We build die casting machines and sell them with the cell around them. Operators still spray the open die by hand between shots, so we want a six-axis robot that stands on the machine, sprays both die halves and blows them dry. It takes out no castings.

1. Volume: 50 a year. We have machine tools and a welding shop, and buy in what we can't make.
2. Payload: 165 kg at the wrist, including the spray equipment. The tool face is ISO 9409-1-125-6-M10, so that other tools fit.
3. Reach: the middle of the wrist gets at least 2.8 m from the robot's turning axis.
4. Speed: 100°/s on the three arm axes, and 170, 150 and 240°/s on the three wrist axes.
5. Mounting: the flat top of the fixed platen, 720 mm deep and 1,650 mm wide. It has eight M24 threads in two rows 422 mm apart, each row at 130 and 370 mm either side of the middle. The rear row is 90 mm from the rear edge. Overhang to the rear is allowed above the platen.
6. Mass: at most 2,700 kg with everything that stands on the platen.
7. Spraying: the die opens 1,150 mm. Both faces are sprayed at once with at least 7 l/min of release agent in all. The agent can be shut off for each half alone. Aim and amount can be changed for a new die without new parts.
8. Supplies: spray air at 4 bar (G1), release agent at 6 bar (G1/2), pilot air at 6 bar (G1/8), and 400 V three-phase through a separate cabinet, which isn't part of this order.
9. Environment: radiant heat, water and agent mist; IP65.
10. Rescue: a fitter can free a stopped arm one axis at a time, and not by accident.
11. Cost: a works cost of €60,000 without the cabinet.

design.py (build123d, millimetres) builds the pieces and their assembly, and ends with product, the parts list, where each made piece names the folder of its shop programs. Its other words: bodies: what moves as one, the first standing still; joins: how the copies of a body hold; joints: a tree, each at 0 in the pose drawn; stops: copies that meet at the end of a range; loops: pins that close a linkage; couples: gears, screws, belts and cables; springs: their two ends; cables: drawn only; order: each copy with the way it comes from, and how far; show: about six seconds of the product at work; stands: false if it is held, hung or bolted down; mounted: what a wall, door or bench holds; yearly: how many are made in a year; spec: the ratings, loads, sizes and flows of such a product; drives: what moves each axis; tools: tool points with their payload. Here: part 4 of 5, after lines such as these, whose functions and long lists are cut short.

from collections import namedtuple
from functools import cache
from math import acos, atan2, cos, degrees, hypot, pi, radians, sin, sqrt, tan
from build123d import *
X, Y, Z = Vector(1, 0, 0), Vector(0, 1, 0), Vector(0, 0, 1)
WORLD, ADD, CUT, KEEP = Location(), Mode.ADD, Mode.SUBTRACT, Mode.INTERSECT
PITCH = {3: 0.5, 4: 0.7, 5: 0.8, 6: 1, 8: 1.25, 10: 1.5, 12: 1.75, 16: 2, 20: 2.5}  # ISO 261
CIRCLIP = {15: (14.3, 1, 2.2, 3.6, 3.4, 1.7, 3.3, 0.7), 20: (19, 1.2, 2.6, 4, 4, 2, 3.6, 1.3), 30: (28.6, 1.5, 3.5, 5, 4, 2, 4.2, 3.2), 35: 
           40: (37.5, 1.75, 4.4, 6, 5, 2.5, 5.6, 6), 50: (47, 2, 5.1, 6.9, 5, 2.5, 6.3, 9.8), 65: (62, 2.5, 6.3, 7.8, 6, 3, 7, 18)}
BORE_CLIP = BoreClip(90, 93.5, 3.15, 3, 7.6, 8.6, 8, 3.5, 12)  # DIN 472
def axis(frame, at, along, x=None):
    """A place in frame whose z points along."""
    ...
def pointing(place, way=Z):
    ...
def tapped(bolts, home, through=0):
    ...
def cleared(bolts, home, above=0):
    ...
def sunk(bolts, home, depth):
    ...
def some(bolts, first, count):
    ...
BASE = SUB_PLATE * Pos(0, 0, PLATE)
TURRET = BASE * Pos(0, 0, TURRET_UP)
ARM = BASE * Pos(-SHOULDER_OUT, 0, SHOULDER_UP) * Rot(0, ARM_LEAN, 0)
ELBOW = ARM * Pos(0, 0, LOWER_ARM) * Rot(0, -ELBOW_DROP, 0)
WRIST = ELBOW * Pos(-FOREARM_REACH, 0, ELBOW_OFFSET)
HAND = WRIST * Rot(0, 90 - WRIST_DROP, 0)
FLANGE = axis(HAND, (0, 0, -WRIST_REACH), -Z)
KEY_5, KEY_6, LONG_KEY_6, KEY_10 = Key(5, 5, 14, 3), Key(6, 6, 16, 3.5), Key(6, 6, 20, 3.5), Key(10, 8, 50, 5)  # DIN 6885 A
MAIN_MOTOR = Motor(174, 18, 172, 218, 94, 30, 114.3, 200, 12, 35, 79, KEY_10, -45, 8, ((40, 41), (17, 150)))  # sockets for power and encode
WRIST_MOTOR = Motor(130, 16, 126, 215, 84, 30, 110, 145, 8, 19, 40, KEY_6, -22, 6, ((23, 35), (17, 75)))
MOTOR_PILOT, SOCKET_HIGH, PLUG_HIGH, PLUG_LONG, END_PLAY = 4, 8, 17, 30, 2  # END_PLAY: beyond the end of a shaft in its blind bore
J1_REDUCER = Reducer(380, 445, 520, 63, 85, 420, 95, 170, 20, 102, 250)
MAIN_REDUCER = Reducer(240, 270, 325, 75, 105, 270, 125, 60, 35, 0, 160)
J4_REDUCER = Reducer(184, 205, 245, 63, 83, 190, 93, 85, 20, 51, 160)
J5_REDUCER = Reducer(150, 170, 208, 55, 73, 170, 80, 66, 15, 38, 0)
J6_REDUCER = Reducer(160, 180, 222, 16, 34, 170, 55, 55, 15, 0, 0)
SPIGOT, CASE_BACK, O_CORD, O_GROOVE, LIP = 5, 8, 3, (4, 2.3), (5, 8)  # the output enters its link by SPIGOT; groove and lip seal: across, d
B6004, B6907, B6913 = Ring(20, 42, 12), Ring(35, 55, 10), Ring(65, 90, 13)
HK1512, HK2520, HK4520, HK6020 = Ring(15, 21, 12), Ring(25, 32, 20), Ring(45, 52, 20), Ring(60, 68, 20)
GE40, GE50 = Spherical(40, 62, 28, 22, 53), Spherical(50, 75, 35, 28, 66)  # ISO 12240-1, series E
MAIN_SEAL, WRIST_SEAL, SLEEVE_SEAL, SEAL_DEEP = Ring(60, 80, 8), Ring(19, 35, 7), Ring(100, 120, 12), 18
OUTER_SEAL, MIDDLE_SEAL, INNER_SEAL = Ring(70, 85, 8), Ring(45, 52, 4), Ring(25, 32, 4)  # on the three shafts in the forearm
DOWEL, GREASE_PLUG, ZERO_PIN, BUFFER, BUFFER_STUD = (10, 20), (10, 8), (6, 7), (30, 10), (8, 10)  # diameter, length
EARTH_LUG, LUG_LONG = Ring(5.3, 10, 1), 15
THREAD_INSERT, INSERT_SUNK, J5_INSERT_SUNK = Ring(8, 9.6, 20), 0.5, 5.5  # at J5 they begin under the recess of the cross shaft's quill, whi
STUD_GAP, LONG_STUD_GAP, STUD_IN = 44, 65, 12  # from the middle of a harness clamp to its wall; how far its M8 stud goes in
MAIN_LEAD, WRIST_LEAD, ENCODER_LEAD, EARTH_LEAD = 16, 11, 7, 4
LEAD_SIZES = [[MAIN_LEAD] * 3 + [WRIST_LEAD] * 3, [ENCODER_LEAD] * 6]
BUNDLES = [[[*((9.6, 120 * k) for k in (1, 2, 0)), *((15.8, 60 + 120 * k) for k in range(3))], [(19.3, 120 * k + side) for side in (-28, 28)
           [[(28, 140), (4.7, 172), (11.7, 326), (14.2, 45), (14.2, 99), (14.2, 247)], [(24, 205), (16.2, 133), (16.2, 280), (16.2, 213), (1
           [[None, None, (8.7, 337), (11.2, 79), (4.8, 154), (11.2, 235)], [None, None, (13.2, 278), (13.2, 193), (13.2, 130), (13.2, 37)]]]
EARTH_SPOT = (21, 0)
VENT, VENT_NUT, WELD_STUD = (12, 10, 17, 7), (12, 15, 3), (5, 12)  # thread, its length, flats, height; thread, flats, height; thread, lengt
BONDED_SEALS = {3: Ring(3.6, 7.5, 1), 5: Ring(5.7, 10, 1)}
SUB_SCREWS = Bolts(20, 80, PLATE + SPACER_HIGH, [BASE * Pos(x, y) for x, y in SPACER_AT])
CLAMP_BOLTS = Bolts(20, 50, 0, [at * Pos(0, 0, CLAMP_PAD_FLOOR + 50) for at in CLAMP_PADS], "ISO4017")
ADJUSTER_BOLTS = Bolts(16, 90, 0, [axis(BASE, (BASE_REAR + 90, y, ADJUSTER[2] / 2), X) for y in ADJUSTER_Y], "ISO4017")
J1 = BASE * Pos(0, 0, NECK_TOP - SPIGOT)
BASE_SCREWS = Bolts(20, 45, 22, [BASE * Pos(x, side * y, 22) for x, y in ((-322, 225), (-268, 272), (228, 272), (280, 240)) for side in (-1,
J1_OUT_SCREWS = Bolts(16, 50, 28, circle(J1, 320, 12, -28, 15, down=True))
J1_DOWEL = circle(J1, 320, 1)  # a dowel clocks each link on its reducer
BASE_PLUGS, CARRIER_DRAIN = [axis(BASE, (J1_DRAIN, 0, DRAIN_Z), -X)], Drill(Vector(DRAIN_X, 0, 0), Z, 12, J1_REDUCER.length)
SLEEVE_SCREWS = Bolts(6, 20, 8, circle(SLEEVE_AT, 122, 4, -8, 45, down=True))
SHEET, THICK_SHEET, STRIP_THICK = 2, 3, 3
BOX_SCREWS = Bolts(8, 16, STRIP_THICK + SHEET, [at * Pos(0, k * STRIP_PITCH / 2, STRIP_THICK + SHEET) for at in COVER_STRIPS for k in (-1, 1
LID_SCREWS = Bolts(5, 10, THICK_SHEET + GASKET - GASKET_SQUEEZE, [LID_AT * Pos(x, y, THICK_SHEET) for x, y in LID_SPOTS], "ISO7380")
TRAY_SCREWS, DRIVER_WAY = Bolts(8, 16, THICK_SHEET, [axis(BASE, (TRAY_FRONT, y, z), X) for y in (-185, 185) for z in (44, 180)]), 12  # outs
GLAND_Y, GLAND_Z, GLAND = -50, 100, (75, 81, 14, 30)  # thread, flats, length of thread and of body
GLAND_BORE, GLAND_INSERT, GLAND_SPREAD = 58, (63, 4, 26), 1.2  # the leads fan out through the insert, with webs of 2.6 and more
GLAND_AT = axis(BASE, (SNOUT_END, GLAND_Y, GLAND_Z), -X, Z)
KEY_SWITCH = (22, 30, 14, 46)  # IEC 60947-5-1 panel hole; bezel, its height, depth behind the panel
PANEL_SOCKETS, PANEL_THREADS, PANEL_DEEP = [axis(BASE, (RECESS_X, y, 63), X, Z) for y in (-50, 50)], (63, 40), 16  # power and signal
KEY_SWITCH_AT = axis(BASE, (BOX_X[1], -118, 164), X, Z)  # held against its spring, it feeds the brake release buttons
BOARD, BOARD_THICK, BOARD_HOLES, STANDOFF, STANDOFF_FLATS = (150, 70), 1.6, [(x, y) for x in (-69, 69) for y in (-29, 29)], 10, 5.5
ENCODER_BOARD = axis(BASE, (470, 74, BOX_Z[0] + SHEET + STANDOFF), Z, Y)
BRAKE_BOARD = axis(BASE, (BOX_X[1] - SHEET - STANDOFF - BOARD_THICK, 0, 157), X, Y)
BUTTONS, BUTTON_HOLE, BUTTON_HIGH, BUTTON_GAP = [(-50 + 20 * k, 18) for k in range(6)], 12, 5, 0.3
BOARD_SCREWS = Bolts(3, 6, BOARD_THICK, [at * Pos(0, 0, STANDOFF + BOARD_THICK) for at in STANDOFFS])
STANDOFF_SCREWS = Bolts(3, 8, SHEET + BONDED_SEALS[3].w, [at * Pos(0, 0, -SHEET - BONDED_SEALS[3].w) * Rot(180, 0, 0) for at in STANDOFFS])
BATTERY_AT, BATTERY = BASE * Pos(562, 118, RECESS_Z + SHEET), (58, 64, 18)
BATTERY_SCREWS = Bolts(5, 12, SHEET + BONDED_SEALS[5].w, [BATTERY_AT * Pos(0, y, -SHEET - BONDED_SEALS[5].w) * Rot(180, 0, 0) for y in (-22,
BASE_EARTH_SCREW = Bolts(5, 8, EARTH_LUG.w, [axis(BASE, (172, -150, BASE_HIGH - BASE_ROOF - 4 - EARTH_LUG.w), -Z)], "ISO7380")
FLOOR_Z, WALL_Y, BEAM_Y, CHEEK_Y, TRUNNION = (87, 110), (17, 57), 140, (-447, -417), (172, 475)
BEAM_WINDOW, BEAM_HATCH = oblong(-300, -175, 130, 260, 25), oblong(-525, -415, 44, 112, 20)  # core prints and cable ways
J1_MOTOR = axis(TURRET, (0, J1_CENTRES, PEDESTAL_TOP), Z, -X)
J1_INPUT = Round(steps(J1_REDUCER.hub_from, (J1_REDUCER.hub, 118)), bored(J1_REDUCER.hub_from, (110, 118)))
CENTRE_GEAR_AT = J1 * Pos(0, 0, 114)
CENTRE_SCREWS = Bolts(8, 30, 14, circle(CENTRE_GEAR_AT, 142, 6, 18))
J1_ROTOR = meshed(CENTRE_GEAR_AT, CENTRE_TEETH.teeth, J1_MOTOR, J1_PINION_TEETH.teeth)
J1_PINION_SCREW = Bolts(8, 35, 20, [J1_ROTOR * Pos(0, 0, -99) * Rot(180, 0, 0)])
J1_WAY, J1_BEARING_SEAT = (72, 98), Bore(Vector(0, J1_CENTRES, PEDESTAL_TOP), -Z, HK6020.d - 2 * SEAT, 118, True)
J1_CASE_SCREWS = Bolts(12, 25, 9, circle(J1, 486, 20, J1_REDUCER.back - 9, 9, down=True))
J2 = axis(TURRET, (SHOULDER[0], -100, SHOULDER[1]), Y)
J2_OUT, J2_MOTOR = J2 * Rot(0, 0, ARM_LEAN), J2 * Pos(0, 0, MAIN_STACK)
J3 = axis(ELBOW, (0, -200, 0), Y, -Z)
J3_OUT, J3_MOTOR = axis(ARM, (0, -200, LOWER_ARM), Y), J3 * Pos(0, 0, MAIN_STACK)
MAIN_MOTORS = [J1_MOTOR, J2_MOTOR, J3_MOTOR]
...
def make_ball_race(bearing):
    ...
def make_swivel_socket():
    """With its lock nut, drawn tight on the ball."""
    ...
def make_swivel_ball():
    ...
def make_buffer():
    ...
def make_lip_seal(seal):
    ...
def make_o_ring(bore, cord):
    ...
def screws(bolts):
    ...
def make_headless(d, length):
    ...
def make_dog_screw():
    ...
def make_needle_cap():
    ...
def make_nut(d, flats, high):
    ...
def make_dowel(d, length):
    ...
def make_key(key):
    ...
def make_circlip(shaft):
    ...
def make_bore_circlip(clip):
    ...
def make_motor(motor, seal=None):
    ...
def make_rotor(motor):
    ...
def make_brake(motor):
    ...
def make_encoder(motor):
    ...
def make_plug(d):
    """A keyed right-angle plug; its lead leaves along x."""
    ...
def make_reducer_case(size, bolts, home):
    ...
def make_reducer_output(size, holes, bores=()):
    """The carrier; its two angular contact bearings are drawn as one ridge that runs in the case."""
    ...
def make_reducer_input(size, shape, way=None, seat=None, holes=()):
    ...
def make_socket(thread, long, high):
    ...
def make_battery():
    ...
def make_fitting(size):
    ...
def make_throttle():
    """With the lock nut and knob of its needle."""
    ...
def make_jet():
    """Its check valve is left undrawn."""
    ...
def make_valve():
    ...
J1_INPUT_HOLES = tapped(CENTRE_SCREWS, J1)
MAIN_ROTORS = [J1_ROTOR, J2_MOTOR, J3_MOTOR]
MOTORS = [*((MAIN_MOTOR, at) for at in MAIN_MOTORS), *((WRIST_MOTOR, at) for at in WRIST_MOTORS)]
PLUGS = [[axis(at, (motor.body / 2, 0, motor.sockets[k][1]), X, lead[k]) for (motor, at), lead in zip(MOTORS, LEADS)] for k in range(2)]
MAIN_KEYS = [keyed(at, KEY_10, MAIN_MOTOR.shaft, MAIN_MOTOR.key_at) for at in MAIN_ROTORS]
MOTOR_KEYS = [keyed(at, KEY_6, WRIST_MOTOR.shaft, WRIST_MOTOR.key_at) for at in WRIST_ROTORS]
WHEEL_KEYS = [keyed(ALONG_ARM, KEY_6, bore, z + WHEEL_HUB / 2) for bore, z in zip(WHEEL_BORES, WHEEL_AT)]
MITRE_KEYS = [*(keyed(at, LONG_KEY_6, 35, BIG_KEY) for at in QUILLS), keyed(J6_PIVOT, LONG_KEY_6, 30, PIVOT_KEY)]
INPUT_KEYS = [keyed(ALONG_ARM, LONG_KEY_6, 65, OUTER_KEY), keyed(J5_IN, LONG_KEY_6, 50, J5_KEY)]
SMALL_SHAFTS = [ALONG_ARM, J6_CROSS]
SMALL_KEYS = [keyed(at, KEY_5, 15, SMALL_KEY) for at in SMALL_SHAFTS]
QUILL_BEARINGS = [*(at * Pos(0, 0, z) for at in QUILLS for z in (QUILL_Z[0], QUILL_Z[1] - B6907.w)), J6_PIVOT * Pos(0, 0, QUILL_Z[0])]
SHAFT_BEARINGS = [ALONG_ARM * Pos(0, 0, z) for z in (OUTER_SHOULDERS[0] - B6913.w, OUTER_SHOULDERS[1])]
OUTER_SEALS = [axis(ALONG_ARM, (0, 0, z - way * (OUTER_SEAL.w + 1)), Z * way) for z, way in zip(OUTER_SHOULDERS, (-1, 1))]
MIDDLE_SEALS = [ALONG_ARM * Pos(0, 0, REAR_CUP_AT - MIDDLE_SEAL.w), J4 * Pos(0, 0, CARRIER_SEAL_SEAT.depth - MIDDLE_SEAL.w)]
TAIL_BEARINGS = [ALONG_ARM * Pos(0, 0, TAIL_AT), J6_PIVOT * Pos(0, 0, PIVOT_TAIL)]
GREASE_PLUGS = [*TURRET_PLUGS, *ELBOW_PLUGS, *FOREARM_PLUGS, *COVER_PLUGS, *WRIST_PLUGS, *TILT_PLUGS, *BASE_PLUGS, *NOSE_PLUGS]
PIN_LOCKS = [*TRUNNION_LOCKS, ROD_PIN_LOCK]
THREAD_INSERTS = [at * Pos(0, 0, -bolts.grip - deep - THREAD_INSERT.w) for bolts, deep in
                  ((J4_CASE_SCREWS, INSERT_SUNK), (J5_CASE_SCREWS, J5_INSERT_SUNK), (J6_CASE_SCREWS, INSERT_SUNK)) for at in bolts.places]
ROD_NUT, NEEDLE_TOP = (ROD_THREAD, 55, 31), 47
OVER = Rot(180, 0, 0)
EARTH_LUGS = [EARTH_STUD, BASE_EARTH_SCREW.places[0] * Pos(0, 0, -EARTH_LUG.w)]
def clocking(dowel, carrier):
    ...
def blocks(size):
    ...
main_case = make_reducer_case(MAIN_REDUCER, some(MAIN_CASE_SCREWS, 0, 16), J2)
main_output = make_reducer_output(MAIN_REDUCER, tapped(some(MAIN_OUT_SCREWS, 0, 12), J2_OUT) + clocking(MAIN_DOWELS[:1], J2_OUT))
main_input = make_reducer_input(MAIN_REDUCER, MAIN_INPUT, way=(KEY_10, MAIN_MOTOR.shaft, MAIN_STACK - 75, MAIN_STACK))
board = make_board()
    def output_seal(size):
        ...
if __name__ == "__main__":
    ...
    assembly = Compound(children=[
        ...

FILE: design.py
        ENCODER_BOARD * board,  # Encoder board-1
        BRAKE_BOARD * board,  # Brake release board-1
        *screws(BOARD_SCREWS),  # Board screw
        BATTERY_AT * make_battery(),  # Battery pack-1
        *screws(BATTERY_SCREWS),  # Battery screw
        *[at * OVER * make_ring(BONDED_SEALS[5]) for at in BATTERY_SCREWS.places],  # Battery sealing washer
        J1 * make_reducer_case(J1_REDUCER, J1_CASE_SCREWS, J1),  # J1 reducer case-1
        J1 * make_reducer_output(J1_REDUCER, [*tapped(J1_OUT_SCREWS, J1), *clocking(J1_DOWEL, J1), CARRIER_DRAIN]),  # J1 reducer carrier-1
        J1 * make_reducer_input(J1_REDUCER, J1_INPUT, holes=J1_INPUT_HOLES),  # J1 reducer input-1
        J1 * output_seal(J1_REDUCER),  # J1 lip seal-1
        J1 * Pos(0, 0, O_GROOVE[1] / 2) * make_o_ring(J1_REDUCER.o_ring, O_CORD),  # J1 O-ring-1
        *screws(J1_OUT_SCREWS),  # J1 carrier screw
        *screws(J1_CASE_SCREWS),  # J1 case screw
        CENTRE_GEAR_AT * make_centre_gear(),  # Centre gear-1
        *screws(CENTRE_SCREWS),  # Centre gear screw
        J1_ROTOR * make_j1_pinion(),  # J1 pinion-1
        *screws(J1_PINION_SCREW),  # J1 pinion screw
        J1_MOTOR * Pos(0, 0, -J1_BEARING_SEAT.depth) * make_ring(HK6020),  # J1 needle bearing-1
        TURRET * make_turret(),  # Turret-1
        TURRET * Pos(0, 0, FLOOR_Z[0] + SLEEVE_SEAL.w + 2) * OVER * make_lip_seal(SLEEVE_SEAL),  # Sleeve seal-1
        TURRET * make_cheek(),  # Cheek-1
        *screws(CHEEK_SCREWS),  # Cheek screw
        *[at * make_motor(MAIN_MOTOR) for at in MAIN_MOTORS],  # Main motor
        *[at * make_rotor(MAIN_MOTOR) for at in MAIN_ROTORS],  # Main motor rotor
        *[at * make_brake(MAIN_MOTOR) for at in MAIN_MOTORS],  # Main motor brake
        *[at * make_encoder(MAIN_MOTOR) for at in MAIN_MOTORS],  # Main motor encoder
        *[at * make_key(KEY_10) for at in MAIN_KEYS],  # Main motor key
        *[at * Pos(0, 0, MAIN_SEAL.w - SEAL_DEEP) * OVER * make_lip_seal(MAIN_SEAL) for at in MAIN_MOTORS],  # Main input seal
        *screws(MAIN_MOTOR_SCREWS),  # Main motor screw
        *[at * main_case for at in (J2, J3)],  # Main reducer case
        *[at * main_output for at in (J2_OUT, J3_OUT)],  # Main reducer carrier
        *[at * main_input for at in (J2, J3)],  # Main reducer input
        *[at * output_seal(MAIN_REDUCER) for at in (J2, J3)],  # Main lip seal
        *[at * Pos(0, 0, O_GROOVE[1] / 2) * make_o_ring(MAIN_REDUCER.o_ring, O_CORD) for at in (J2_OUT, J3_OUT)],  # Main O-ring
        *screws(MAIN_CASE_SCREWS),  # Main case screw
        *screws(MAIN_OUT_SCREWS),  # Main carrier screw
        ARM * make_lower_arm(),  # Lower arm-1
        GROMMETS[0] * make_grommet(ARM_PORTS[0]),  # Shoulder grommet-1
        GROMMETS[1] * make_grommet(ARM_PORTS[1]),  # Elbow grommet-1
        TURRET * Pos(0, 0, BEAM_TOP + 2 - GROMMET_THICK) * make_grommet(BEAM_HATCH),  # Hatch grommet-1
        *[at * make_buffer() for at in (*J2_BUFFERS, *J3_BUFFERS)],  # Stop buffer
        SIDE_COVER_AT * make_side_cover(),  # Side cover-1
        *[at * Pos(0, 0, -WASHER.w) * make_ring(WASHER) for at in SIDE_SCREWS.places],  # Side cover washer
        *screws(SIDE_SCREWS),  # Side cover screw
        *[at * make_hub_cover() for at in HUB_COVERS],  # Hub cover
        *[at * Pos(0, 0, -HUB_WASHER.w) * make_ring(HUB_WASHER) for at in HUB_SCREWS.places],  # Hub cover washer
        *screws(HUB_SCREWS),  # Hub cover screw
        BALANCER * make_balancer_casing(),  # Balancer casing-1
        BALANCER * make_balancer_nose(),  # Balancer nose-1
        *screws(NOSE_SCREWS),  # Nose screw
        CAP_AT * make_balancer_cap(),  # Balancer cap-1
        *screws(CAP_SCREWS),  # Cap screw
        GUIDE_AT * make_guide_tube(),  # Guide tube-1
        *[GUIDE_AT * Pos(0, 0, z) * make_ring(ROD_BUSH) for z in (0, GUIDE_LONG - ROD_BUSH.w)],  # Rod bush
        BALANCER * Pos(0, 0, NOSE_FRONT + WIPER_SUNK) * OVER * make_lip_seal(ROD_WIPER),  # Rod wiper-1
        *[at * make_ball_race(GE50) for at in TRUNNION_BEARINGS],  # Trunnion bearing outer ring
        *[at * make_ball_ring(GE50) for at in TRUNNION_BEARINGS],  # Trunnion bearing inner ring
        *[at * make_trunnion_pin() for at in TRUNNIONS],  # Trunnion pin
        SPRING_AT * make_spring(OUTER_SPRING, SPRING_FITTED[0]),  # Outer spring-1
        SPRING_AT * make_spring(INNER_SPRING, SPRING_FITTED[1]),  # Inner spring-1
        ROD_AT * make_balancer_rod(),  # Balancer rod-1
        SPRING_PLATE_AT * make_spring_plate(),  # Spring plate-1
        SPRING_PLATE_AT * Pos(0, 0, 22) * make_nut(*ROD_NUT),  # Rod nut-1
        EYE_AT * make_rod_eye(),  # Rod eye-1
        EYE_BEARING * make_ball_race(GE40),  # Eye bearing outer ring-1
        EYE_BEARING * make_ball_ring(GE40),  # Eye bearing inner ring-1
        ROD_PIN_AT * make_rod_pin(),  # Rod pin-1
        *[at * make_dog_screw() for at in PIN_LOCKS],  # Pin set screw
        EYE_LOCK * make_headless(*PIN_SCREW),  # Eye set screw-1
        ELBOW * make_elbow_housing(),  # Elbow housing-1
        *[at * make_motor(WRIST_MOTOR, WRIST_SEAL) for at in WRIST_MOTORS],  # Wrist motor
        *[at * make_rotor(WRIST_MOTOR) for at in WRIST_ROTORS],  # Wrist motor rotor
        *[at * make_brake(WRIST_MOTOR) for at in WRIST_MOTORS],  # Wrist motor brake
        *[at * make_encoder(WRIST_MOTOR) for at in WRIST_MOTORS],  # Wrist motor encoder
        *[at * make_key(KEY_6) for at in MOTOR_KEYS],  # Wrist motor key
        *[at * Pos(0, 0, WRIST_SEAL.w - MOTOR_PILOT) * OVER * make_lip_seal(WRIST_SEAL) for at in WRIST_MOTORS],  # Wrist input seal
        *screws(WRIST_MOTOR_SCREWS),  # Wrist motor screw
        *[at * make_plug(MAIN_MOTOR.sockets[0][0]) for at in PLUGS[0][:3]],  # Power plug
        *[at * make_plug(WRIST_MOTOR.sockets[0][0]) for at in PLUGS[0][3:]],  # Wrist power plug
        *[at * make_plug(MAIN_MOTOR.sockets[1][0]) for at in PLUGS[1]],  # Encoder plug
        WRIST_ROTORS[0] * make_motor_pinion(0),  # J4 pinion-1
        WRIST_ROTORS[1] * make_motor_pinion(1),  # J5 pinion-1
        WRIST_ROTORS[2] * make_motor_pinion(2),  # J6 pinion-1
        *screws(PINION_SCREWS),  # Pinion screw
        FOREARM * make_forearm(),  # Forearm-1
        *screws(FOREARM_SCREWS),  # Forearm screw
        ALONG_ARM * make_outer_shaft(),  # Outer shaft-1
        ALONG_ARM * make_middle_shaft(),  # Middle shaft-1
        ALONG_ARM * make_inner_shaft(),  # Inner shaft-1
        ALONG_ARM * make_steady_bush(),  # Steady bush-1
        ALONG_ARM * Pos(0, 0, MID_CUP_AT) * make_ring(HK2520),  # Mid-span needle bearing-1
        *[at * make_lip_seal(OUTER_SEAL) for at in OUTER_SEALS],  # Outer shaft seal
        *[at * make_lip_seal(MIDDLE_SEAL) for at in MIDDLE_SEALS],  # Middle shaft seal
        ALONG_ARM * Pos(0, 0, INNER_SEAL_AT) * make_lip_seal(INNER_SEAL),  # Inner shaft seal-1
        ALONG_ARM * Pos(0, 0, WHEEL_AT[2] - SHAFT_WASHER.w) * make_ring(SHAFT_WASHER),  # Shaft thrust washer-1
        ALONG_ARM * Pos(0, 0, WHEEL_AT[0]) * make_shaft_wheel(0),  # J4 shaft gear-1
        ALONG_ARM * Pos(0, 0, WHEEL_AT[1]) * make_shaft_wheel(1),  # J5 shaft gear-1
        ALONG_ARM * Pos(0, 0, WHEEL_AT[2]) * make_shaft_wheel(2),  # J6 shaft gear-1
        *[at * make_key(KEY_6) for at in WHEEL_KEYS],  # Shaft gear key
        *[at * make_key(LONG_KEY_6) for at in MITRE_KEYS],  # Mitre key
        *[at * make_key(LONG_KEY_6) for at in INPUT_KEYS],  # Input key
        *[at * make_key(KEY_5) for at in SMALL_KEYS],  # Small mitre key
        ALONG_ARM * Pos(0, 0, WHEEL_AT[0] + WHEEL_HUB) * make_circlip(65),  # Circlip 65-1
        J5_IN * Pos(0, 0, J5_HUB[1] - J5_FACE) * make_circlip(50),  # Circlip 50-1
        ALONG_ARM * Pos(0, 0, WHEEL_AT[1] + WHEEL_HUB) * make_circlip(40),  # Circlip 40-1

        *[at * Pos(0, 0, z) * make_circlip(35) for at, z in (*((q, QUILL_Z[1]) for q in QUILLS), (J6_PIVOT, 68), (J5_CROSS, J5_PLANE[1]))],  # Circlip 35
        J6_PIVOT * Pos(0, 0, J6_HUB[1]) * make_circlip(30),  # Circlip 30-1
        ALONG_ARM * Pos(0, 0, WHEEL_AT[2] + WHEEL_HUB) * make_circlip(20),  # Circlip 20-1
        *[at * Pos(0, 0, z) * make_circlip(15) for at, z in ((ALONG_ARM, SMALL_CLIP), (J6_CROSS, SMALL_CLIP), (J6_CROSS, J6_PLANE[1]))],  # Circlip 15
        J6_AXIS * Pos(0, 0, QUILL_Z[1]) * make_bore_circlip(BORE_CLIP),  # Quill circlip-1
        *[at * make_outer_ring(B6913) for at in SHAFT_BEARINGS],  # Shaft bearing outer ring
        *[at * make_inner_ring(B6913) for at in SHAFT_BEARINGS],  # Shaft bearing inner ring
        *[at * make_outer_ring(B6907) for at in QUILL_BEARINGS],  # Mitre bearing outer ring
        *[at * make_inner_ring(B6907) for at in QUILL_BEARINGS],  # Mitre bearing inner ring
        *[at * make_outer_ring(B6004) for at in TAIL_BEARINGS],  # Tail bearing outer ring
        *[at * make_inner_ring(B6004) for at in TAIL_BEARINGS],  # Tail bearing inner ring
        *[at * make_ring(HK4520) for at in (ALONG_ARM * Pos(0, 0, REAR_CUP_AT), PINION_BEARING)],  # Large needle bearing
        *[at * Pos(0, 0, z) * make_ring(HK1512) for at in QUILLS[:2] for z in CUP_AT],  # Needle bearing
        *[at * Pos(0, 0, z) * make_ring(THRUST_WASHER) for at in SMALL_SHAFTS for z in (MITRE_FRONT - THRUST_WASHER.w, BIG_TAIL + 0.1)],  # Thrust washer
        J4 * make_reducer_case(J4_REDUCER, J4_CASE_SCREWS, J4),  # J4 reducer case-1
        J4 * make_reducer_output(J4_REDUCER, cleared(J4_OUT_SCREWS, J4) + clocking(J4_DOWEL, J4), [*sunk(J4_OUT_SCREWS, J4, J4_REDUCER.length - J4_OUT_SCREWS.grip), CARRIER_SEAL_SEAT]),  # J4 reducer carrier-1
        J4 * make_reducer_input(J4_REDUCER, J4_INPUT, way=(KEY_6, 65, 63, J4_REDUCER.length)),  # J4 reducer input-1
        J4 * output_seal(J4_REDUCER),  # J4 lip seal-1
        J4 * Pos(0, 0, O_GROOVE[1] / 2) * make_o_ring(J4_REDUCER.o_ring, O_CORD),  # J4 O-ring-1
        *screws(J4_CASE_SCREWS),  # J4 case screw
        *[at * make_ring(THREAD_INSERT) for at in THREAD_INSERTS],  # Thread insert
        *screws(J4_OUT_SCREWS),  # J4 carrier screw
        WRIST * make_wrist_housing(),  # Wrist housing-1
        WRIST * make_wrist_cover(),  # Wrist cover-1
        *screws(COVER_SCREWS),  # Wrist cover screw
        *screws(TAIL_SCREWS),  # Cover tail screw
        *[at * Pos(0, 0, -COVER_DOWEL[1] / 2) * make_dowel(*COVER_DOWEL) for at in COVER_DOWELS],  # Wrist cover dowel
        *[at * make_quill() for at in QUILLS],  # Quill
        *[at * make_hollow_mitre() for at in QUILLS],  # Hollow mitre gear
        *[at * make_small_mitre() for at in SMALL_SHAFTS],  # Small mitre gear
        J6_PIVOT * make_pivot_mitre(),  # Pivot mitre gear-1
        J6_PIVOT * make_bearing_ring(),  # Bearing carrier-1
        J5_CROSS * make_wheel(J5_CROSS_PINION, J5_CROSS_TEETH, KEY_6),  # J5 cross pinion-1
        J6_CROSS * make_wheel(J6_CROSS_PINION, J6_CROSS_TEETH, KEY_5),  # J6 cross pinion-1
        J5_DRUM * make_wheel(J5_WHEEL, J5_WHEEL_TEETH, KEY_6, lightening(J5_WHEEL_TEETH)),  # J5 drum gear-1
        J6_PIVOT * make_wheel(J6_WHEEL, J6_WHEEL_TEETH, KEY_6, lightening(J6_WHEEL_TEETH)),  # J6 drum gear-1
        J5 * make_reducer_case(J5_REDUCER, J5_CASE_SCREWS, J5),  # J5 reducer case-1
        J5_OUT * make_reducer_output(J5_REDUCER, cleared(J5_OUT_SCREWS, J5_OUT) + clocking(J5_DOWEL, J5_OUT), sunk(J5_OUT_SCREWS, J5_OUT, J5_REDUCER.length - J5_OUT_SCREWS.grip)),  # J5 reducer carrier-1
        J5_IN * make_reducer_input(J5_REDUCER, J5_INPUT, seat=(LONG_KEY_6, 50, J5_KEY)),  # J5 reducer input-1
        J5 * output_seal(J5_REDUCER),  # J5 lip seal-1
        *screws(J5_CASE_SCREWS),  # J5 case screw
        *screws(J5_OUT_SCREWS),  # J5 carrier screw
        HAND * make_tilting_body(),  # Tilting body-1
        J6 * make_reducer_case(J6_REDUCER, J6_CASE_SCREWS, J6),  # J6 reducer case-1
        J6 * make_reducer_output(J6_REDUCER, tapped(J6_OUT_SCREWS, J6) + clocking(J6_DOWEL, J6)),  # J6 reducer carrier-1
        J6_IN * make_reducer_input(J6_REDUCER, J6_INPUT, way=(KEY_6, 35, *J6_SOCKET)),  # J6 reducer input-1
        J6 * output_seal(J6_REDUCER),  # J6 lip seal-1
        *screws(J6_CASE_SCREWS),  # J6 case screw
        *screws(J6_OUT_SCREWS),  # J6 carrier screw
        *[at * make_headless(*GREASE_PLUG) for at in GREASE_PLUGS],  # Grease plug
        FLANGE * make_tool_flange(),  # Tool flange-1
        FLANGE * make_lance_adapter(),  # Lance adapter-1
        *screws(ADAPTER_SCREWS),  # Adapter screw
        LANCE_AT * make_lance(),  # Lance-1
        HEAD * make_lance_foot(),  # Lance foot-1
        *screws(LANCE_SCREWS),  # Lance screw
        HEAD * make_head_crown(),  # Head crown-1
        HEAD_FLOOR * make_head_floor(),  # Head floor-1
        SIDES[0] * make_nozzle_plate(0),  # Outer nozzle plate-1
        SIDES[1] * make_nozzle_plate(1),  # Inner nozzle plate-1
        *screws(PLATE_SCREWS),  # Nozzle plate screw
        *[at * make_head_cover() for at in HEAD_COVERS],  # Head cover
        *screws(HEAD_COVER_SCREWS),  # Head cover screw
        *[at * make_nozzle_block(LONG_BLOCK) for at in blocks(LONG_BLOCK)],  # Long manifold
        *[at * make_nozzle_block(SHORT_BLOCK) for at in blocks(SHORT_BLOCK)],  # Short manifold
        *[at * make_nozzle_block(LEVEL_BAR) for at in blocks(LEVEL_BAR)],  # Level manifold
        *[at * make_nozzle_block(UPPER_BAR) for at in blocks(UPPER_BAR)],  # Upper manifold
        *[at * make_nozzle_block(LOWER_BAR) for at in blocks(LOWER_BAR)],  # Lower manifold
        *[at * make_nozzle_block(MIDDLE_BAR) for at in blocks(MIDDLE_BAR)],  # Middle manifold
        *[at * make_headless(*BAR_PLUG) for plugs in BAR_PLUGS for at in plugs],  # Manifold plug
        *[at * make_headless(*SMALL_PLUG) for plugs in SMALL_PLUGS for at in plugs],  # Small manifold plug
        *[at * make_jet() for at in SWIVELS],  # Agent jet
        *[at * make_throttle() for at in THROTTLES],  # Throttle
        *screws(BLOCK_SCREWS),  # Manifold screw
        *[at * make_swivel_socket() for at in SWIVELS],  # Swivel socket
        *[at * make_swivel_ball() for at in BALLS],  # Swivel ball
        *[at * make_nozzle() for at in NOZZLES],  # Nozzle
        *[at * Pos(0, 0, NOZZLE_LONG + HORN_WALL) * make_horn() for at in NOZZLES],  # Horn
        *[at * Pos(0, 0, NOZZLE_LONG + HORN_WALL + HORN_LONG) * make_horn_collar() for at in NOZZLES],  # Horn collar
        ATOMIZER_AT * make_atomizer(),  # Atomizer-1
        *screws(ATOMIZER_SCREWS),  # Atomizer screw
        *[at * make_needle() for at in NEEDLES],  # Shut-off needle
        *[at * make_needle_seat() for at in NEEDLES],  # Needle seat
        *[at * Pos(0, 0, 28) * make_o_ring(*STEM_RING) for at in NEEDLES],  # Stem O-ring
        *[at * Pos(0, 0, 43) * make_o_ring(*PISTON_RING) for at in NEEDLES],  # Piston O-ring
        *[at * Pos(0, 0, NEEDLE_TOP) * make_spring(NEEDLE_SPRING, NEEDLE_SPRING[3]) for at in NEEDLES],  # Needle spring
        *[at * Pos(0, 0, ATOMIZER[3] + JET_Z) * make_needle_cap() for at in NEEDLES],  # Needle cap
        *[at * make_headless(20, 10) for at in GALLERY_PLUGS],  # Gallery plug
        AGENT_PLUGS[0] * make_headless(*GREASE_PLUG),  # Cross hole plug
        *[at * make_headless(*BAR_PLUG) for at in AGENT_PLUGS[1:]],  # Agent gallery plug
        *[at * make_valve() for at in VALVES],  # Pilot valve
        *screws(VALVE_SCREWS),  # Valve screw
        VALVE_SOCKET * make_socket(16, 14, 10),  # Valve socket-1
        *[at * make_fitting(AIR_FITTING) for at in (*FEEDS, *OUTLETS)],  # Push-in fitting
        *[at * make_fitting(AGENT_FITTING) for at in AGENT_OUTLETS],  # Agent fitting
    ])


# ---------------------------------------------------------------- the product


def n(name, last, first=1):
    return [f"{name}-{k}" for k in range(first, last + 1)]


def motor_parts(k):
    """The fixed parts of the motor of axis k."""
    name, j = ("Main motor", k) if k < 4 else ("Wrist motor", k - 3)
    return [f"{name}-{j}", f"{name} brake-{j}", f"{name} encoder-{j}"]


def motor_fittings(k):
    name, j = ("Main", k) if k < 4 else ("Wrist", k - 3)
    return [*motor_parts(k), f"{name} input seal-{j}", *n(f"{name} motor screw", 4 * j, 4 * j - 3), f"Power plug-{k}" if k < 4 else f"Wrist power plug-{j}", f"Encoder plug-{k}"]


def threads(holes):
    return [{"male": False, "d": h.tap, "pitch": h.pitch, "from": h.at, "to": h.at + h.along * h.tap_depth} for h in holes if h.tap]


def thread(male, d, pitch, start, end, place=WORLD):
    return {"male": male, "d": d, "pitch": pitch, "from": (place * Pos(0, 0, start)).position, "to": (place * Pos(0, 0, end)).position}


def made(material, finish, *names, **more):
    return {name: {"folder": name.lower().replace(" ", "_").replace("-", "_"), "material": material, "finish": finish, **more} for name in names}


def bought(what, grams, material="steel", finish="bright steel", **more):
    return {"bought": what, "material": material, "finish": finish, "grams": grams, **more}


def motor_unit(name, what, motor, grams):
    sockets = [thread(True, d, 1, motor.body / 2, motor.body / 2 + SOCKET_HIGH, axis(WORLD, (0, 0, z), X)) for d, z in motor.sockets]
    return {name: bought(what, grams[0], finish=WHITE, threads=sockets), f"{name} brake": bought(what, grams[2], finish="blackened steel"),
            f"{name} rotor": bought(what, grams[1], threads=[thread(False, motor.tap, PITCH[motor.tap], -motor.shaft_l, 18 - motor.shaft_l)]),
            f"{name} encoder": bought(what, grams[3], "aluminium", WHITE)}


def reducer_unit(name, what, size, grams, carrier=(), hub=()):
    return {f"{name} reducer case": bought(what, grams[0], finish=WHITE), f"{name} reducer carrier": bought(what, grams[1], threads=threads(carrier)),
            f"{name} reducer input": bought(what, grams[2], threads=threads(hub)),
            f"{name} lip seal": bought(f"output lip seal {size.out} x {size.out + 2 * LIP[0]} x {LIP[1]}, FKM, the reducer maker's own size", round(size.out / 2), "rubber FKM", "black rubber")}


def lip_seal(seal, kind="A"):
    return bought(f"rotary shaft seal {seal.bore} x {seal.d} x {seal.w}, type {kind}, FKM", round(seal.bore / (2 if kind == "A" else 15)), "rubber FKM", "black rubber")


def bearing_unit(name, number, size, grams):
    return {f"{name} bearing {ring} ring": bought(f"deep groove ball bearing {number}, {size.bore} x {size.d} x {size.w}, C3", grams / 2, "bearing steel", "ground steel") for ring in ("outer", "inner")}


def put(copies, way, travel):
    """A step: the copies come from way, which is a direction."""
    return {"put": [copies] if isinstance(copies, str) else copies, "from": pointing(way) if isinstance(way, Location) else way, "travel": travel}


def one_by_one(name):
    return [put(f"{name}-{k}", at, SCREWS[name].length + 25) for k, at in enumerate(SCREWS[name].places, 1)]


def driven(name, last=None, first=1):
    """Steps that drive a set of screws, one step for each direction."""
    bolts, ways = SCREWS[name], {}
    for k in range(first, (last or len(bolts.places)) + 1):
        ways.setdefault(tuple(round(v, 6) + 0 for v in pointing(bolts.places[k - 1])), []).append(f"{name}-{k}")
    return [put(copies, way, bolts.length + 25) for way, copies in ways.items()]


def from_beside(name, way, clear=5):
    """Steps for screws that are first brought in sideways; way gives the side from a screw's place."""
    return [{"put": [f"{name}-{k}"], "path": [pointing(at) * (SCREWS[name].length + clear), way(at) * 120]} for k, at in enumerate(SCREWS[name].places, 1)]


def group(name, first, *then):
    return {"group": name, "steps": [{"put": [first] if isinstance(first, str) else first}, *then]}


def bearing(name, k):
    return [f"{name} bearing outer ring-{k}", f"{name} bearing inner ring-{k}"]


def reducer_group(joint, name, k, place, *then):
    return group(f"{joint} reducer", [f"{name} reducer {part}-{k}" for part in ("case", "carrier", "input")], put(f"{name} lip seal-{k}", place * OVER, 30), *then)


def motor_steps(k):
    """A wrist motor takes its seal and its pinion on the bench."""
    name, j, keys = ("Main", k, MAIN_KEYS) if k < 4 else ("Wrist", k - 3, MOTOR_KEYS)
    (motor, place), seal, plug = MOTORS[k - 1], f"{name} input seal-{j}", motor_fittings(k)[-2]
    key = put(f"{name} motor key-{j}", keys[j - 1], 15)
    bench = [key] if k < 4 else [put(seal, place * OVER, 60), key, put(f"J{k} pinion-1", place * OVER, 60), *driven("Pinion screw", j, j)]
    fitting = [put(seal, place, 30), put(f"@J{k} motor", place, motor.shaft_l + 20)] if k < 4 else [put(f"@J{k} motor", place, 130)]
    return [group(f"J{k} motor", [*motor_parts(k), f"{name} motor rotor-{j}"], *bench), *fitting, *driven(f"{name} motor screw", 4 * j, 4 * j - 3),
            {"put": [plug], "path": [pointing(PLUGS[0][k - 1]) * 10, pointing(place) * 30, Y * -120]} if k == 5 else put(plug, PLUGS[0][k - 1], 12), put(f"Encoder plug-{k}", PLUGS[1][k - 1], 12)]


def quill_group(k, *then):
    at = QUILLS[k - 1]
    return group(f"quill {k}", f"Quill-{k}", put(bearing("Mitre", 2 * k - 1), at * OVER, 30), put(bearing("Mitre", 2 * k), at, 30), put(f"Hollow mitre gear-{k}", at * OVER, 120),
                 put(f"Circlip 35-{k}", at, 40), put(f"Mitre key-{k}", MITRE_KEYS[k - 1], 15), *then)


def small_mitre_steps(k):
    at = QUILLS[k - 1]
    return [put(f"Needle bearing-{2 * k - 1}", at * OVER, 30), put(f"Needle bearing-{2 * k}", at, 30), put(f"Thrust washer-{2 * k - 1}", at * OVER, 30),
            put(f"Small mitre gear-{k}", at * OVER, 170), put(f"Thrust washer-{2 * k}", at, 40), put(f"Circlip 15-{k}", at, 40), put(f"Small mitre key-{k}", SMALL_KEYS[k - 1], 15)]


def shaft_gear_steps(k, clip):
    return [put(f"Shaft gear key-{k}", WHEEL_KEYS[k - 1], 15), put(f"J{k + 3} shaft gear-1", ALONG_ARM, 60), put(f"Circlip {clip}-1", ALONG_ARM, 40)]


def manifold_group(k):
    jets = sum(size.nozzles for size, _ in BLOCKS[:k])
    return group(f"manifold {k + 1}", MANIFOLDS[k], *(put(f"Manifold plug-{j}", at, 20) for j, at in enumerate(BAR_PLUGS[k], 2 * k + 1)),
                 *(put(f"Small manifold plug-{j}", at, 20) for j, at in enumerate(SMALL_PLUGS[k], 2 * k + 1)), put(f"Push-in fitting-{k + 1}", FEEDS[k], 20),
                 put(n("Agent jet", jets + BLOCKS[k][0].nozzles, jets + 1), SWIVELS[jets], 40))


def nozzle_plate_group(side, name):
    first = 6 * side
    return group(name, f"{name} nozzle plate-1", *(put(f"@manifold {first + k}", SIDES[side], 40) for k in range(1, 7)), *driven("Manifold screw", 2 * first + 12, 2 * first + 1),
                 put(n("Throttle", first + 6, first + 1), THROTTLES[first], 20))


def hinge(name, on, place, moves=None, **more):
    return {"name": name, "type": "hinge", "on": on, "moves": moves or name, "at": place.position, "axis": pointing(place), **more}


def pose(seconds, *angles, lift=0):
    return {"move": {**{f"J{k}": angle for k, angle in enumerate(angles, 1)}, "needle 1": lift, "needle 2": lift}, "seconds": seconds}


def geared(follows, drive, ratio, follower, driver, **more):
    return {"follows": follows, "drive": drive, "ratio": ratio, "between": [follower, driver], **more}


def reduced(follows, joint, ratio, name, k=1, part="carrier"):
    return geared(follows, joint, ratio, f"{name} reducer input-{k}", f"{name} reducer {part}-{k}", unit=True)


WHITE, GREY, DARK, BLACK, BLUE, SHEATH = "#eeeef2 paint", "#b4b5ba paint", "#454548 paint", "#151517 paint", "#14267e paint", "#d4d4d8 rubber"
SCREWS = {"Clamp bolt": CLAMP_BOLTS, "Sub-plate screw": SUB_SCREWS, "Adjuster bolt": ADJUSTER_BOLTS, "Base screw": BASE_SCREWS, "Sleeve screw": SLEEVE_SCREWS, "Tray screw": TRAY_SCREWS,
          "Box screw": BOX_SCREWS, "Base earth screw": BASE_EARTH_SCREW,
          "Lid screw": LID_SCREWS, "Standoff screw": STANDOFF_SCREWS, "Board screw": BOARD_SCREWS, "Battery screw": BATTERY_SCREWS, "J1 carrier screw": J1_OUT_SCREWS,
          "J1 case screw": J1_CASE_SCREWS, "Centre gear screw": CENTRE_SCREWS, "J1 pinion screw": J1_PINION_SCREW, "Cheek screw": CHEEK_SCREWS, "Main motor screw": MAIN_MOTOR_SCREWS,
          "Main case screw": MAIN_CASE_SCREWS, "Main carrier screw": MAIN_OUT_SCREWS, "Side cover screw": SIDE_SCREWS, "Hub cover screw": HUB_SCREWS, "Nose screw": NOSE_SCREWS,
          "Cap screw": CAP_SCREWS, "Wrist motor screw": WRIST_MOTOR_SCREWS, "Pinion screw": PINION_SCREWS, "Forearm screw": FOREARM_SCREWS, "J4 case screw": J4_CASE_SCREWS,
          "J4 carrier screw": J4_OUT_SCREWS, "Wrist cover screw": COVER_SCREWS, "Cover tail screw": TAIL_SCREWS, "J5 case screw": J5_CASE_SCREWS, "J5 carrier screw": J5_OUT_SCREWS, "J6 case screw": J6_CASE_SCREWS,
          "J6 carrier screw": J6_OUT_SCREWS, "Adapter screw": ADAPTER_SCREWS, "Lance screw": LANCE_SCREWS, "Nozzle plate screw": PLATE_SCREWS, "Head cover screw": HEAD_COVER_SCREWS,
          "Manifold screw": BLOCK_SCREWS, "Atomizer screw": ATOMIZER_SCREWS, "Valve screw": VALVE_SCREWS}
MANIFOLDS = [*n("Long manifold", 2), *n("Middle manifold", 2), "Upper manifold-1", "Lower manifold-1", *n("Short manifold", 2), *n("Middle manifold", 4, 3), *n("Level manifold", 2)]
NOZZLE_COUNT, ANODISED = len(NOZZLES), "dark grey anodised aluminium"
J1_RATIO, MAIN_RATIO, J4_RATIO, J5_RATIO, J6_RATIO = 37.34, 192.75, 36.75, 35, 29
NEEDLE_LIFT, STROKE = 2, 380

# ---------------------------------------------------------------- harness and feed tubes

FRAMES = {"base": BASE, "turret": TURRET, "lower arm": ARM, "forearm": ELBOW, "tool": HEAD}
BEND_RADII = 3.4


def marks(body, *spots, sweep=0):
    """The corners of a run, in the frame of the body that carries it; sweep is the radius of a wide bend."""
    return [(body, (FRAMES[body] * Pos(*spot)).position, sweep) for spot in spots]


def leaving(body, place, way, *lengths):
    return [(body, (place * Pos(way * length)).position, 0) for length in lengths]


def beside(run, offset):
    """A run that keeps its place in the bundle through every bend."""
    ways = [(b - a).normalized() for (_, a, _), (_, b, _) in zip(run, run[1:])]
    out = [(run[0][0], run[0][1] + offset, 0)]
    for (body, corner, sweep), way, onward in zip(run[1:], ways, [*ways[1:], ways[-1]]):
        mitre = way + onward
        spot = out[-1][1] + way * ((corner - out[-1][1]).dot(mitre) / way.dot(mitre))
        out.append((body, spot, sweep and sweep + (spot - corner).dot(way) / tan(radians(way.get_angle(onward) / 2))))
    return out


def lead(d, run, finish="black rubber"):
    """A cable along a run, with its corners rounded."""
    ways = [(b - a).normalized() for (_, a, _), (_, b, _) in zip(run, run[1:])]
    through = [[*run[0][:2], ways[0]]]
    for (body, corner, sweep), way, onward in zip(run[1:], ways, ways[1:]):
        back = max(sweep, BEND_RADII * d) * tan(radians(way.get_angle(onward) / 2))
        through += [[body, corner - way * back, way], [body, corner + onward * back, onward]]
    return {"d": d, "finish": finish, "through": [*through, [*run[-1][:2], ways[-1]]]}


# The bundle is clamped on both sides of each joint, and all its slack lies free between those clamps: a turn under the sleeve for J1, an arch of 1000 for J2
# and a hanging loop of 950 for J3, both beside the lower arm on the motors' side. At the ends of the ranges they lie round the hubs, which takes 940 and 880.
# The spiral guard that is wound round the two loops is left off
TO_TURRET = [*marks("base", *((x, GLAND_Y, GLAND_Z) for x in (324, 180)), (60, -190, 90), (-170, -190, 90), (-170, -12, 70), (0, -12, 70)), *marks("turret", (0, -12, 175))]
TO_BEAM = [*TO_TURRET, *marks("turret", (-180, -28, 175), (-280, 70, 185))]
J2_LOOP = [*marks("turret", (-760, HARNESS_Y, BEAM_TOP + STUD_GAP), sweep=70), *marks("lower arm", (-20, 360, 545), (-150, 60, 565), sweep=100), *marks("lower arm", (-134, HARNESS_Y, 290), sweep=100)]
IN_ARM = marks("lower arm", (-134, -190, 290), (-134, -259, 732), (-76, -272, 821))
J3_LOOP = [*marks("lower arm", (-76, -137, 821)), *marks("lower arm", (-195, -80, 470), (20, -50, 470), sweep=80), *leaving("forearm", ELBOW_CLAMP, X, -92, 62)]
TO_ELBOW = [*TO_BEAM, *marks("turret", (-400, HARNESS_Y, 260), (-476, HARNESS_Y, BEAM_TOP + STUD_GAP)), *J2_LOOP, *IN_ARM, *J3_LOOP]
MOTOR_BODIES = ["turret", "turret", "forearm", "forearm", "forearm", "forearm"]
POWER_TAILS = [[(-20, 100, 160)], [(-400, 66, 252)], [(-10, 16, -215), (86, 16, -215)], [(40, -8, -165), (158, -8, -60), (158, -8, 70), (70, -14, 193)],
               [(45, -40, -165), (160, -40, -60), (160, -40, 70), (70, -31, 211)], [(-105, 150, -190)]]
ENCODER_TAILS = [[(0, 72, 170), (-118, 72, 170), (-120, 100, 300)], [(-380, 104, 335), (-584, 100, 335), (-586, 146, 335)], [(-40, 40, -185)], [(40, 6, -165), (150, 6, -60), (150, 0, 60), (125, -14, 110)],
                 [(45, -52, -178), (174, -50, -65), (174, -50, 75), (90, -50, 211)], [(-120, 150, -205), (-122, 152, 120)]]
POWER_STRAIGHT, ENCODER_STRAIGHT = (120, 86, 86, 61, 61, 90), (60, 50, 70, 140, 100, 90)  # from each plug to its lead's first corner
ENCODER_PORTS, PORT_ROW, PORT_HIGH = [-55 + 21 * k for k in range(6)], 20, 7
SIGNAL_PORT, BATTERY_PORT = -40, 56  # along the encoder board's edge
BRAKE_ROW, KEY_PORT, LINE_PORT = -27, (-67, 4), (67, 7)  # on the back of the brake release board, facing into the box


def in_bundle(spot):
    return (Y * spot[0]).rotate(Axis.X, spot[1])


def through_gland(spot):
    return leaving("base", Pos(in_bundle(spot) * GLAND_SPREAD) * GLAND_AT, Z, -38, 42)

def motor_lead(k, kind):
    """The power (0) or encoder (1) lead of motor k, from the connection box to its plug. The bundle closes up wherever a motor's leads have left it."""
    run, spots = TO_TURRET if k == 0 else TO_BEAM if k == 1 else TO_ELBOW, [bundle[kind][k] for bundle in BUNDLES]
    stretches = (slice(len(TO_TURRET) - 1), slice(len(TO_TURRET) - 1, len(TO_BEAM)), slice(len(TO_BEAM), None))
    trunk = [corner for spot, stretch in zip(spots, stretches) if spot for corner in beside(run, in_bundle(spot))[stretch]]
    if kind:
        start = leaving("base", ENCODER_BOARD * Pos(ENCODER_PORTS[k], PORT_ROW), Z, PORT_HIGH, 60 + 8 * k)
    else:
        start = leaving("base", Pos(in_bundle(spots[0])) * PANEL_SOCKETS[0], -Z, PANEL_DEEP, 38)
    tail = marks(MOTOR_BODIES[k], *(POWER_TAILS, ENCODER_TAILS)[kind][k])
    end = leaving(MOTOR_BODIES[k], PLUGS[kind][k] * Pos(0, 0, PLUG_HIGH), X, (POWER_STRAIGHT, ENCODER_STRAIGHT)[kind][k], PLUG_LONG)
    return lead(LEAD_SIZES[kind][k], start + through_gland(spots[0]) + trunk + tail + end, SHEATH)


def feed_tube(outlet, feed, size, finish):
    """It hangs from its outlet, and climbs back to a feed that lies high."""
    drop, turn, sag = outlet.position.Z - feed.position.Z, size.high + 3.75 * size.tube, 7.5 * size.tube
    start = leaving("tool", outlet, Z, AIR_FITTING.high, drop + sag if drop < 60 else max(50, drop - 70))
    rise = [("tool", (feed * Pos(0, 0, turn)).position - Z * sag, 0)] * (drop < 60)
    return lead(size.tube, start + rise + leaving("tool", feed, Z, turn, size.high), finish)


def pole(up, aside, out):
    """A lead's start on the back of the power socket."""
    return leaving("base", PANEL_SOCKETS[0] * Pos(up, aside), -Z, PANEL_DEEP, PANEL_DEEP + out)


def rising(run, z):
    body, corner, _ = run[-1]
    return [*run, (body, Vector(corner.X, corner.Y, BASE.position.Z + z), 0)]


def brake_port(x, y, straight=42):
    return leaving("base", BRAKE_BOARD * Pos(x, y), -Z, straight, PORT_HIGH)


TO_BASE_LUG = [*pole(0, -EARTH_SPOT[0], 22), *through_gland(EARTH_SPOT), *marks("base", *((x, GLAND_Y + EARTH_SPOT[0], z) for x, z in ((324, GLAND_Z), (250, GLAND_Z), (225, 135))))]
CABLES = [*(motor_lead(k, kind) for kind in (0, 1) for k in range(6)),
          lead(ENCODER_LEAD, [*leaving("base", PANEL_SOCKETS[1], -Z, PANEL_DEEP), *leaving("base", ENCODER_BOARD * Pos(SIGNAL_PORT, -PORT_ROW), Z, 31, PORT_HIGH)]),
          lead(4, [*rising(pole(5, -25, 16), 164), *brake_port(*LINE_PORT)]),
          lead(4, [*pole(-10, 24, 56), *marks("base", (468, -118, 53)), *leaving("base", KEY_SWITCH_AT * Pos(-10, 0), -Z, 120, KEY_SWITCH[3])]),
          lead(4, [*leaving("base", KEY_SWITCH_AT * Pos(10, 0), -Z, KEY_SWITCH[3], 66), *brake_port(*KEY_PORT, 52)]),
          *(lead(3.5, [*rising(pole(22, 10 - 4 * k, 19), 130), *brake_port(x, BRAKE_ROW)]) for k, (x, _) in enumerate(BUTTONS)),
          *(lead(1.6, [*leaving("base", BATTERY_AT * Pos(-25, 10 + side), Z, BATTERY[2], 26), *leaving("base", ENCODER_BOARD * Pos(BATTERY_PORT + side, -PORT_ROW), Z, 100, PORT_HIGH)], finish)
            for side, finish in ((-1, "red rubber"), (1, "black rubber"))),
          *(lead(EARTH_LEAD, [*start, *leaving("base", lug * Pos(0, 0, 3), X, 32, LUG_LONG)], "green rubber") for start, lug in zip((rising(pole(-3, 26, 28), 138), TO_BASE_LUG), EARTH_LUGS)),
          *(lead(4, [*leaving("tool", at * Pos(0, 0, VALVE[2] / 2), -Y, VALVE[1] / 2 + 30, 80), *leaving("tool", VALVE_SOCKET * Pos(0, 5 * k - 2.5), -Z, 160, 14)]) for k, at in enumerate(VALVES)),
          *(feed_tube(OUTLETS[side + k], FEEDS[side + block], AIR_FITTING, "blue plastic") for side in (0, 6) for k, block in enumerate((0, 3, 4, 5, 2, 1) if side else (1, 2, 5, 4, 3, 0))),
          *(feed_tube(AGENT_OUTLETS[side + k], THROTTLES[side + block], THROTTLE, "white plastic") for side in (0, 6) for k, block in enumerate((0, 2, 4, 3, 1, 5) if side else (1, 2, 3, 4, 0, 5)))]

product = {
    "name": "Die spray robot",
    "yearly": 50,
    "pieces": {
        **made("mild steel S235", DARK, "Foot", "Post", "Side gusset", "Rear gusset"),
        **made("mild steel S235", GREY, "Deck", "Sub-plate", "Spacer", "Clamp rest", "Clamp pad", "Adjuster block"),
        **made("mild steel S235", WHITE, "Clamp block", "Clamp arm", "Lance adapter", "Lance", "Lance foot"),
        **made("ductile iron", WHITE, "Base", "Turret", "Cheek", "Lower arm"),
        **made("ductile iron", BLUE, "Balancer casing"),
        **made("ductile iron", "#333335 paint", "Balancer nose"),
        **made("steel DC01", BLUE, "Balancer cap"),
        **made("steel DC01", BLACK, "Box tray", "Box wall", "Box side", "Box lid", "Box cover", "Socket hood"),
        **made("mild steel S235", BLACK, "Box rim"),
        **made("rubber NBR", "black rubber", "Lid gasket", "Cover strip"),
        **made("FR4", "green plastic", "Encoder board", "Brake release board"),
        **made("aluminium A356", WHITE, "Elbow housing", "Forearm", "Wrist housing", "Wrist cover", "Tilting body"),
        **made("aluminium 5052-H32", WHITE, "Side cover"),
        **made("aluminium 5052-H32", "#3f8ed6 paint", "Head cover"),
        **made("aluminium 6061-T6", WHITE, "Hub cover", "Head crown"),
        **made("aluminium 6061-T6", "aluminium", "Head floor", "Outer nozzle plate", "Inner nozzle plate"),
        **made("aluminium 6061-T6", "aluminium", "Atomizer", threads=threads(ATOMIZER_HOLES)),
        **{f"{name} manifold": entry for name, size in (("Long", LONG_BLOCK), ("Short", SHORT_BLOCK), ("Middle", MIDDLE_BAR), ("Level", LEVEL_BAR), ("Upper", UPPER_BAR), ("Lower", LOWER_BAR))
           for entry in made("aluminium 6061-T6", "aluminium" if size.fan else ANODISED, f"{name} manifold", threads=threads(block_holes(size))).values()},
        **made("case-hardening steel 16MnCr5", "ground steel", "Centre gear", "J1 pinion", "J4 pinion", "J5 pinion", "J6 pinion", "J4 shaft gear", "J5 shaft gear", "J6 shaft gear",
               "J5 cross pinion", "J6 cross pinion", "J5 drum gear", "J6 drum gear", "Hollow mitre gear", "Small mitre gear", "Pivot mitre gear"),
        **made("alloy steel 42CrMo4", "bright steel", "Outer shaft", "Middle shaft", "Inner shaft"),
        **made("alloy steel 42CrMo4", WHITE, "Trunnion pin", "Rod pin"),
        **made("alloy steel 42CrMo4", "chrome", "Balancer rod", threads=[thread(True, ROD_THREAD, ROD_PITCH, -ROD_STUD, -6), thread(True, ROD_THREAD, ROD_PITCH, ROD_LONG + ROD_TAIL - ROD_NUT_THREAD, ROD_LONG + ROD_TAIL)]),
        **made("steel C45", WHITE, "Rod eye", threads=threads(EYE_HOLES)),
        **made("steel C45", WHITE, "Tool flange"),
        **made("steel C45", "bright steel", "Cable sleeve", "Guide tube", "Spring plate", "Quill", "Bearing carrier"),
        **made("rubber NBR", SHEATH, "Hatch grommet", "Shoulder grommet", "Elbow grommet"),
        **made("phosphor bronze", "bronze", "Steady bush"),
        **made("spring steel", BLACK, "Outer spring", "Inner spring"),
        **made("stainless steel 304", "stainless steel", "Shut-off needle", "Needle spring"),
        **made("acetal (POM)", "white plastic", "Needle seat"),
        **made("aluminium 5052-H32", ANODISED, "Horn", "Horn collar"),
        **made("aluminium 6061-T6", ANODISED, "Nozzle", threads=[thread(True, NOZZLE_THREAD, 1.5, -NOZZLE_STUD, -3)]),
        **motor_unit("Main motor", "AC servo motor 400 V 5.5 kW, 30 N m at standstill, 4000 rpm at most, with 24 V spring brake, temperature switch and absolute encoder", MAIN_MOTOR, (17000, 8000, 3500, 500)),
        **motor_unit("Wrist motor", "AC servo motor 400 V 2 kW, 11 N m at standstill, 4000 rpm at most, with 24 V spring brake, temperature switch and absolute encoder", WRIST_MOTOR, (6500, 3000, 1600, 400)),
        **reducer_unit("J1", "hollow cycloidal reducer with angular contact bearings, size 500C, 37.34 to 1, 4900 N m", J1_REDUCER, (48000, 72000, 10000), tapped(J1_OUT_SCREWS, J1), J1_INPUT_HOLES),
        **reducer_unit("Main", "two-stage cycloidal reducer with angular contact bearings, size 500N, 192.75 to 1, 4900 N m", MAIN_REDUCER, (16000, 39000, 2400), tapped(some(MAIN_OUT_SCREWS, 0, 12), J2_OUT)),
        **reducer_unit("J4", "hollow cycloidal reducer with angular contact bearings, size 100C for through bolts, 36.75 to 1, 980 N m", J4_REDUCER, (5500, 12000, 2000)),
        **reducer_unit("J5", "hollow cycloidal reducer with angular contact bearings, size 100, 208 x 80, 35 to 1, 930 N m", J5_REDUCER, (3800, 8200, 1600)),
        **reducer_unit("J6", "flat cycloidal reducer with crossed roller bearing, 29 to 1, 490 N m", J6_REDUCER, (3000, 7000, 1000), tapped(J6_OUT_SCREWS, J6)),
        **bearing_unit("Shaft", 6913, B6913, 210), **bearing_unit("Mitre", 6907, B6907, 76), **bearing_unit("Tail", 6004, B6004, 70),
        **{f"{name} bearing {ring} ring": bought(f"spherical plain bearing GE{size.bore}-UK-2RS, {size.bore} x {size.d} x {size.w}, sealed, PTFE fabric liner, maintenance-free, {kn} kN", grams / 2, "bearing steel", "ground steel")
           for name, size, kn, grams in (("Eye", GE40, 277, 300), ("Trunnion", GE50, 442, 540)) for ring in ("outer", "inner")},
        "Rod bush": bought("self-lubricating bronze bush with graphite plugs, 50 x 60 x 70", 450, "bronze", "bronze"),
        "Rod wiper": bought("metal-cased rod wiper 50 x 60 x 7, NBR", 15, "rubber NBR", "black rubber"),
        "Stop buffer": bought("rubber stop buffer 30 x 10 on a steel plate, with one stud M8 x 10", 22, "rubber NBR", "black rubber", threads=[thread(True, BUFFER_STUD[0], PITCH[8], 0, -BUFFER_STUD[1])]),
        **{f"Swivel {part}": bought("adjustable ball swivel for spray nozzles with lock nut, M16 x 1.5 male and female, 45 degree cone", grams, "aluminium", "aluminium", threads=[thread(male, NOZZLE_THREAD, 1.5, *span)])
           for part, grams, male, span in (("socket", 30, True, (0, -SWIVEL_STUD)), ("ball", 32, False, (SWIVEL_STEM[1], SWIVEL_STEM[1] - NOZZLE_STUD - 2.5)))},
        "Large needle bearing": bought("drawn cup needle bearing HK4520, 45 x 52 x 20", 56, "bearing steel"),
        "Mid-span needle bearing": bought("drawn cup needle bearing HK2520-2RS, 25 x 32 x 20, sealed and greased", 31, "bearing steel"),
        "J1 needle bearing": bought("drawn cup needle bearing HK6020, 60 x 68 x 20", 81, "bearing steel"),
        "Needle bearing": bought("drawn cup needle bearing HK1512, 15 x 21 x 12", 11, "bearing steel"),
        "Thrust washer": bought("bronze thrust washer 15 x 26 x 2", 6, "bronze", "bronze"),
        "Shaft thrust washer": bought("bronze thrust washer 25 x 42 x 2", 16, "bronze", "bronze"),
        "Sleeve seal": lip_seal(SLEEVE_SEAL), "Main input seal": lip_seal(MAIN_SEAL), "Wrist input seal": lip_seal(WRIST_SEAL),
        "Outer shaft seal": lip_seal(OUTER_SEAL), "Middle shaft seal": lip_seal(MIDDLE_SEAL, "G"), "Inner shaft seal": lip_seal(INNER_SEAL, "G"),
        **{f"{name} O-ring": {"bought": f"ORING {bore}x{cord}"} for name, bore, cord in
           (("J1", J1_REDUCER.o_ring, O_CORD), ("Main", MAIN_REDUCER.o_ring, O_CORD), ("J4", J4_REDUCER.o_ring, O_CORD), ("Stem", *STEM_RING), ("Piston", *PISTON_RING))},
        **{name: {"bought": f"{bolts.kind} M{bolts.d}x{bolts.length}"} for name, bolts in SCREWS.items()},
        **{f"Circlip {d}": bought(f"shaft circlip DIN 471 {d} x {size[1]}, groove {size[0]} x {size[1] + (0.1 if d < 50 else 0.15):g}", size[-1], "spring steel", "blackened steel") for d, size in CIRCLIP.items()},
        "Quill circlip": bought(f"bore circlip DIN 472 {BORE_CLIP.bore} x {BORE_CLIP.thick}, groove {BORE_CLIP.groove} x {BORE_CLIP.groove_w}", 39, "spring steel", "blackened steel"),
        **{f"{name} key": bought(f"parallel key DIN 6885 A {key.w} x {key.h} x {key.length}", round(key.w * key.h * key.length / 135)) for name, key in
           (("Main motor", KEY_10), ("Wrist motor", KEY_6), ("Shaft gear", KEY_6), ("Mitre", LONG_KEY_6), ("Input", LONG_KEY_6), ("Small mitre", KEY_5))},
        "Dowel": {"bought": "ISO2338 10x20"}, "Wrist cover dowel": {"bought": "ISO2338 6x16"}, "Eye set screw": {"bought": "ISO4026 M10x25"},
        "Pin set screw": bought("dog point set screw DIN 915 M10 x 30, 45H", 14, finish="blackened steel", threads=[thread(True, PIN_SCREW[0], PITCH[10], 0, -PIN_SCREW[1])]),
        "Box nut": {"bought": "ISO4032 M5"},
        "Thread insert": bought("wire thread insert M8 x 20, for light alloy", 3, "stainless steel", "stainless steel", threads=[thread(False, 8, PITCH[8], 0, THREAD_INSERT.w)]),
        "Standoff": bought("hexagon spacer M3 x 10, tapped through", 2, "brass", "nickel", threads=[thread(False, 3, PITCH[3], 0, STANDOFF)]),
        "Needle cap": bought("collared screw plug DIN 908 M26 x 1.5", 80, "stainless steel", "stainless steel", threads=[thread(True, NEEDLE_CAP[0], 1.5, 0, -NEEDLE_CAP[1])]),
        **{name: bought("cable gland M75 x 1.5 with O-ring and a split NBR insert with 13 holes, IP66", *rest, **more) for name, *rest, more in
           (("Harness gland", 460, "brass", "nickel", {"threads": [thread(True, GLAND[0], 1.5, 0, -GLAND[2])]}), ("Gland insert", 55, "rubber NBR", "black rubber", {}))},
        "Gland nut": bought("lock nut M75 x 1.5 for cable glands", 66, "brass", "nickel", threads=[thread(False, GLAND[0], 1.5, 0, 6)]),
        "Membrane vent": bought("screw-in vent M12 x 1.5 with O-ring and oil-repellent ePTFE membrane, IP67", 16, "stainless steel", "stainless steel", threads=[thread(True, VENT[0], 1.5, 0, -VENT[1])]),
        "Vent nut": bought("lock nut M12 x 1.5", 2, "brass", "nickel", threads=[thread(False, VENT[0], 1.5, 0, VENT_NUT[2])]),
        **{f"{name} stud": bought("capacitor-discharge weld stud M5 x 12 without flange, A2", 2, "stainless steel 304", "stainless steel", threads=[thread(True, WELD_STUD[0], PITCH[5], 0, WELD_STUD[1])])
           for name in ("Hood", "Earth")},
        **{f"{name} sealing washer": bought("bonded sealing washer {:g} x {:g} x {:g}, steel with an NBR lip, self-retaining on its screw".format(*BONDED_SEALS[d]), 0.3, finish="zinc steel")
           for name, d in (("Standoff", 3), ("Battery", 5))},
        **{name: bought("panel key switch 22 mm, spring return, 1 NO, 24 V 6 A, IP66", grams, material, "black plastic", threads=[thread(male, KEY_SWITCH[0], 1, -SHEET * (not male), -16)])
           for name, grams, material, male in (("Key switch", 50, "zinc", True), ("Key switch contacts", 40, "PA6", False))},
        "Button boot": bought("silicone sealing boot for a board switch, for a 12 mm hole, IP67", 1, "silicone", "black rubber"),
        "Side cover washer": bought("large washer ISO 7093 M8", 6, finish="zinc steel"),
        "Hub cover washer": bought("washer ISO 7089 M12", 6, finish="zinc steel"),
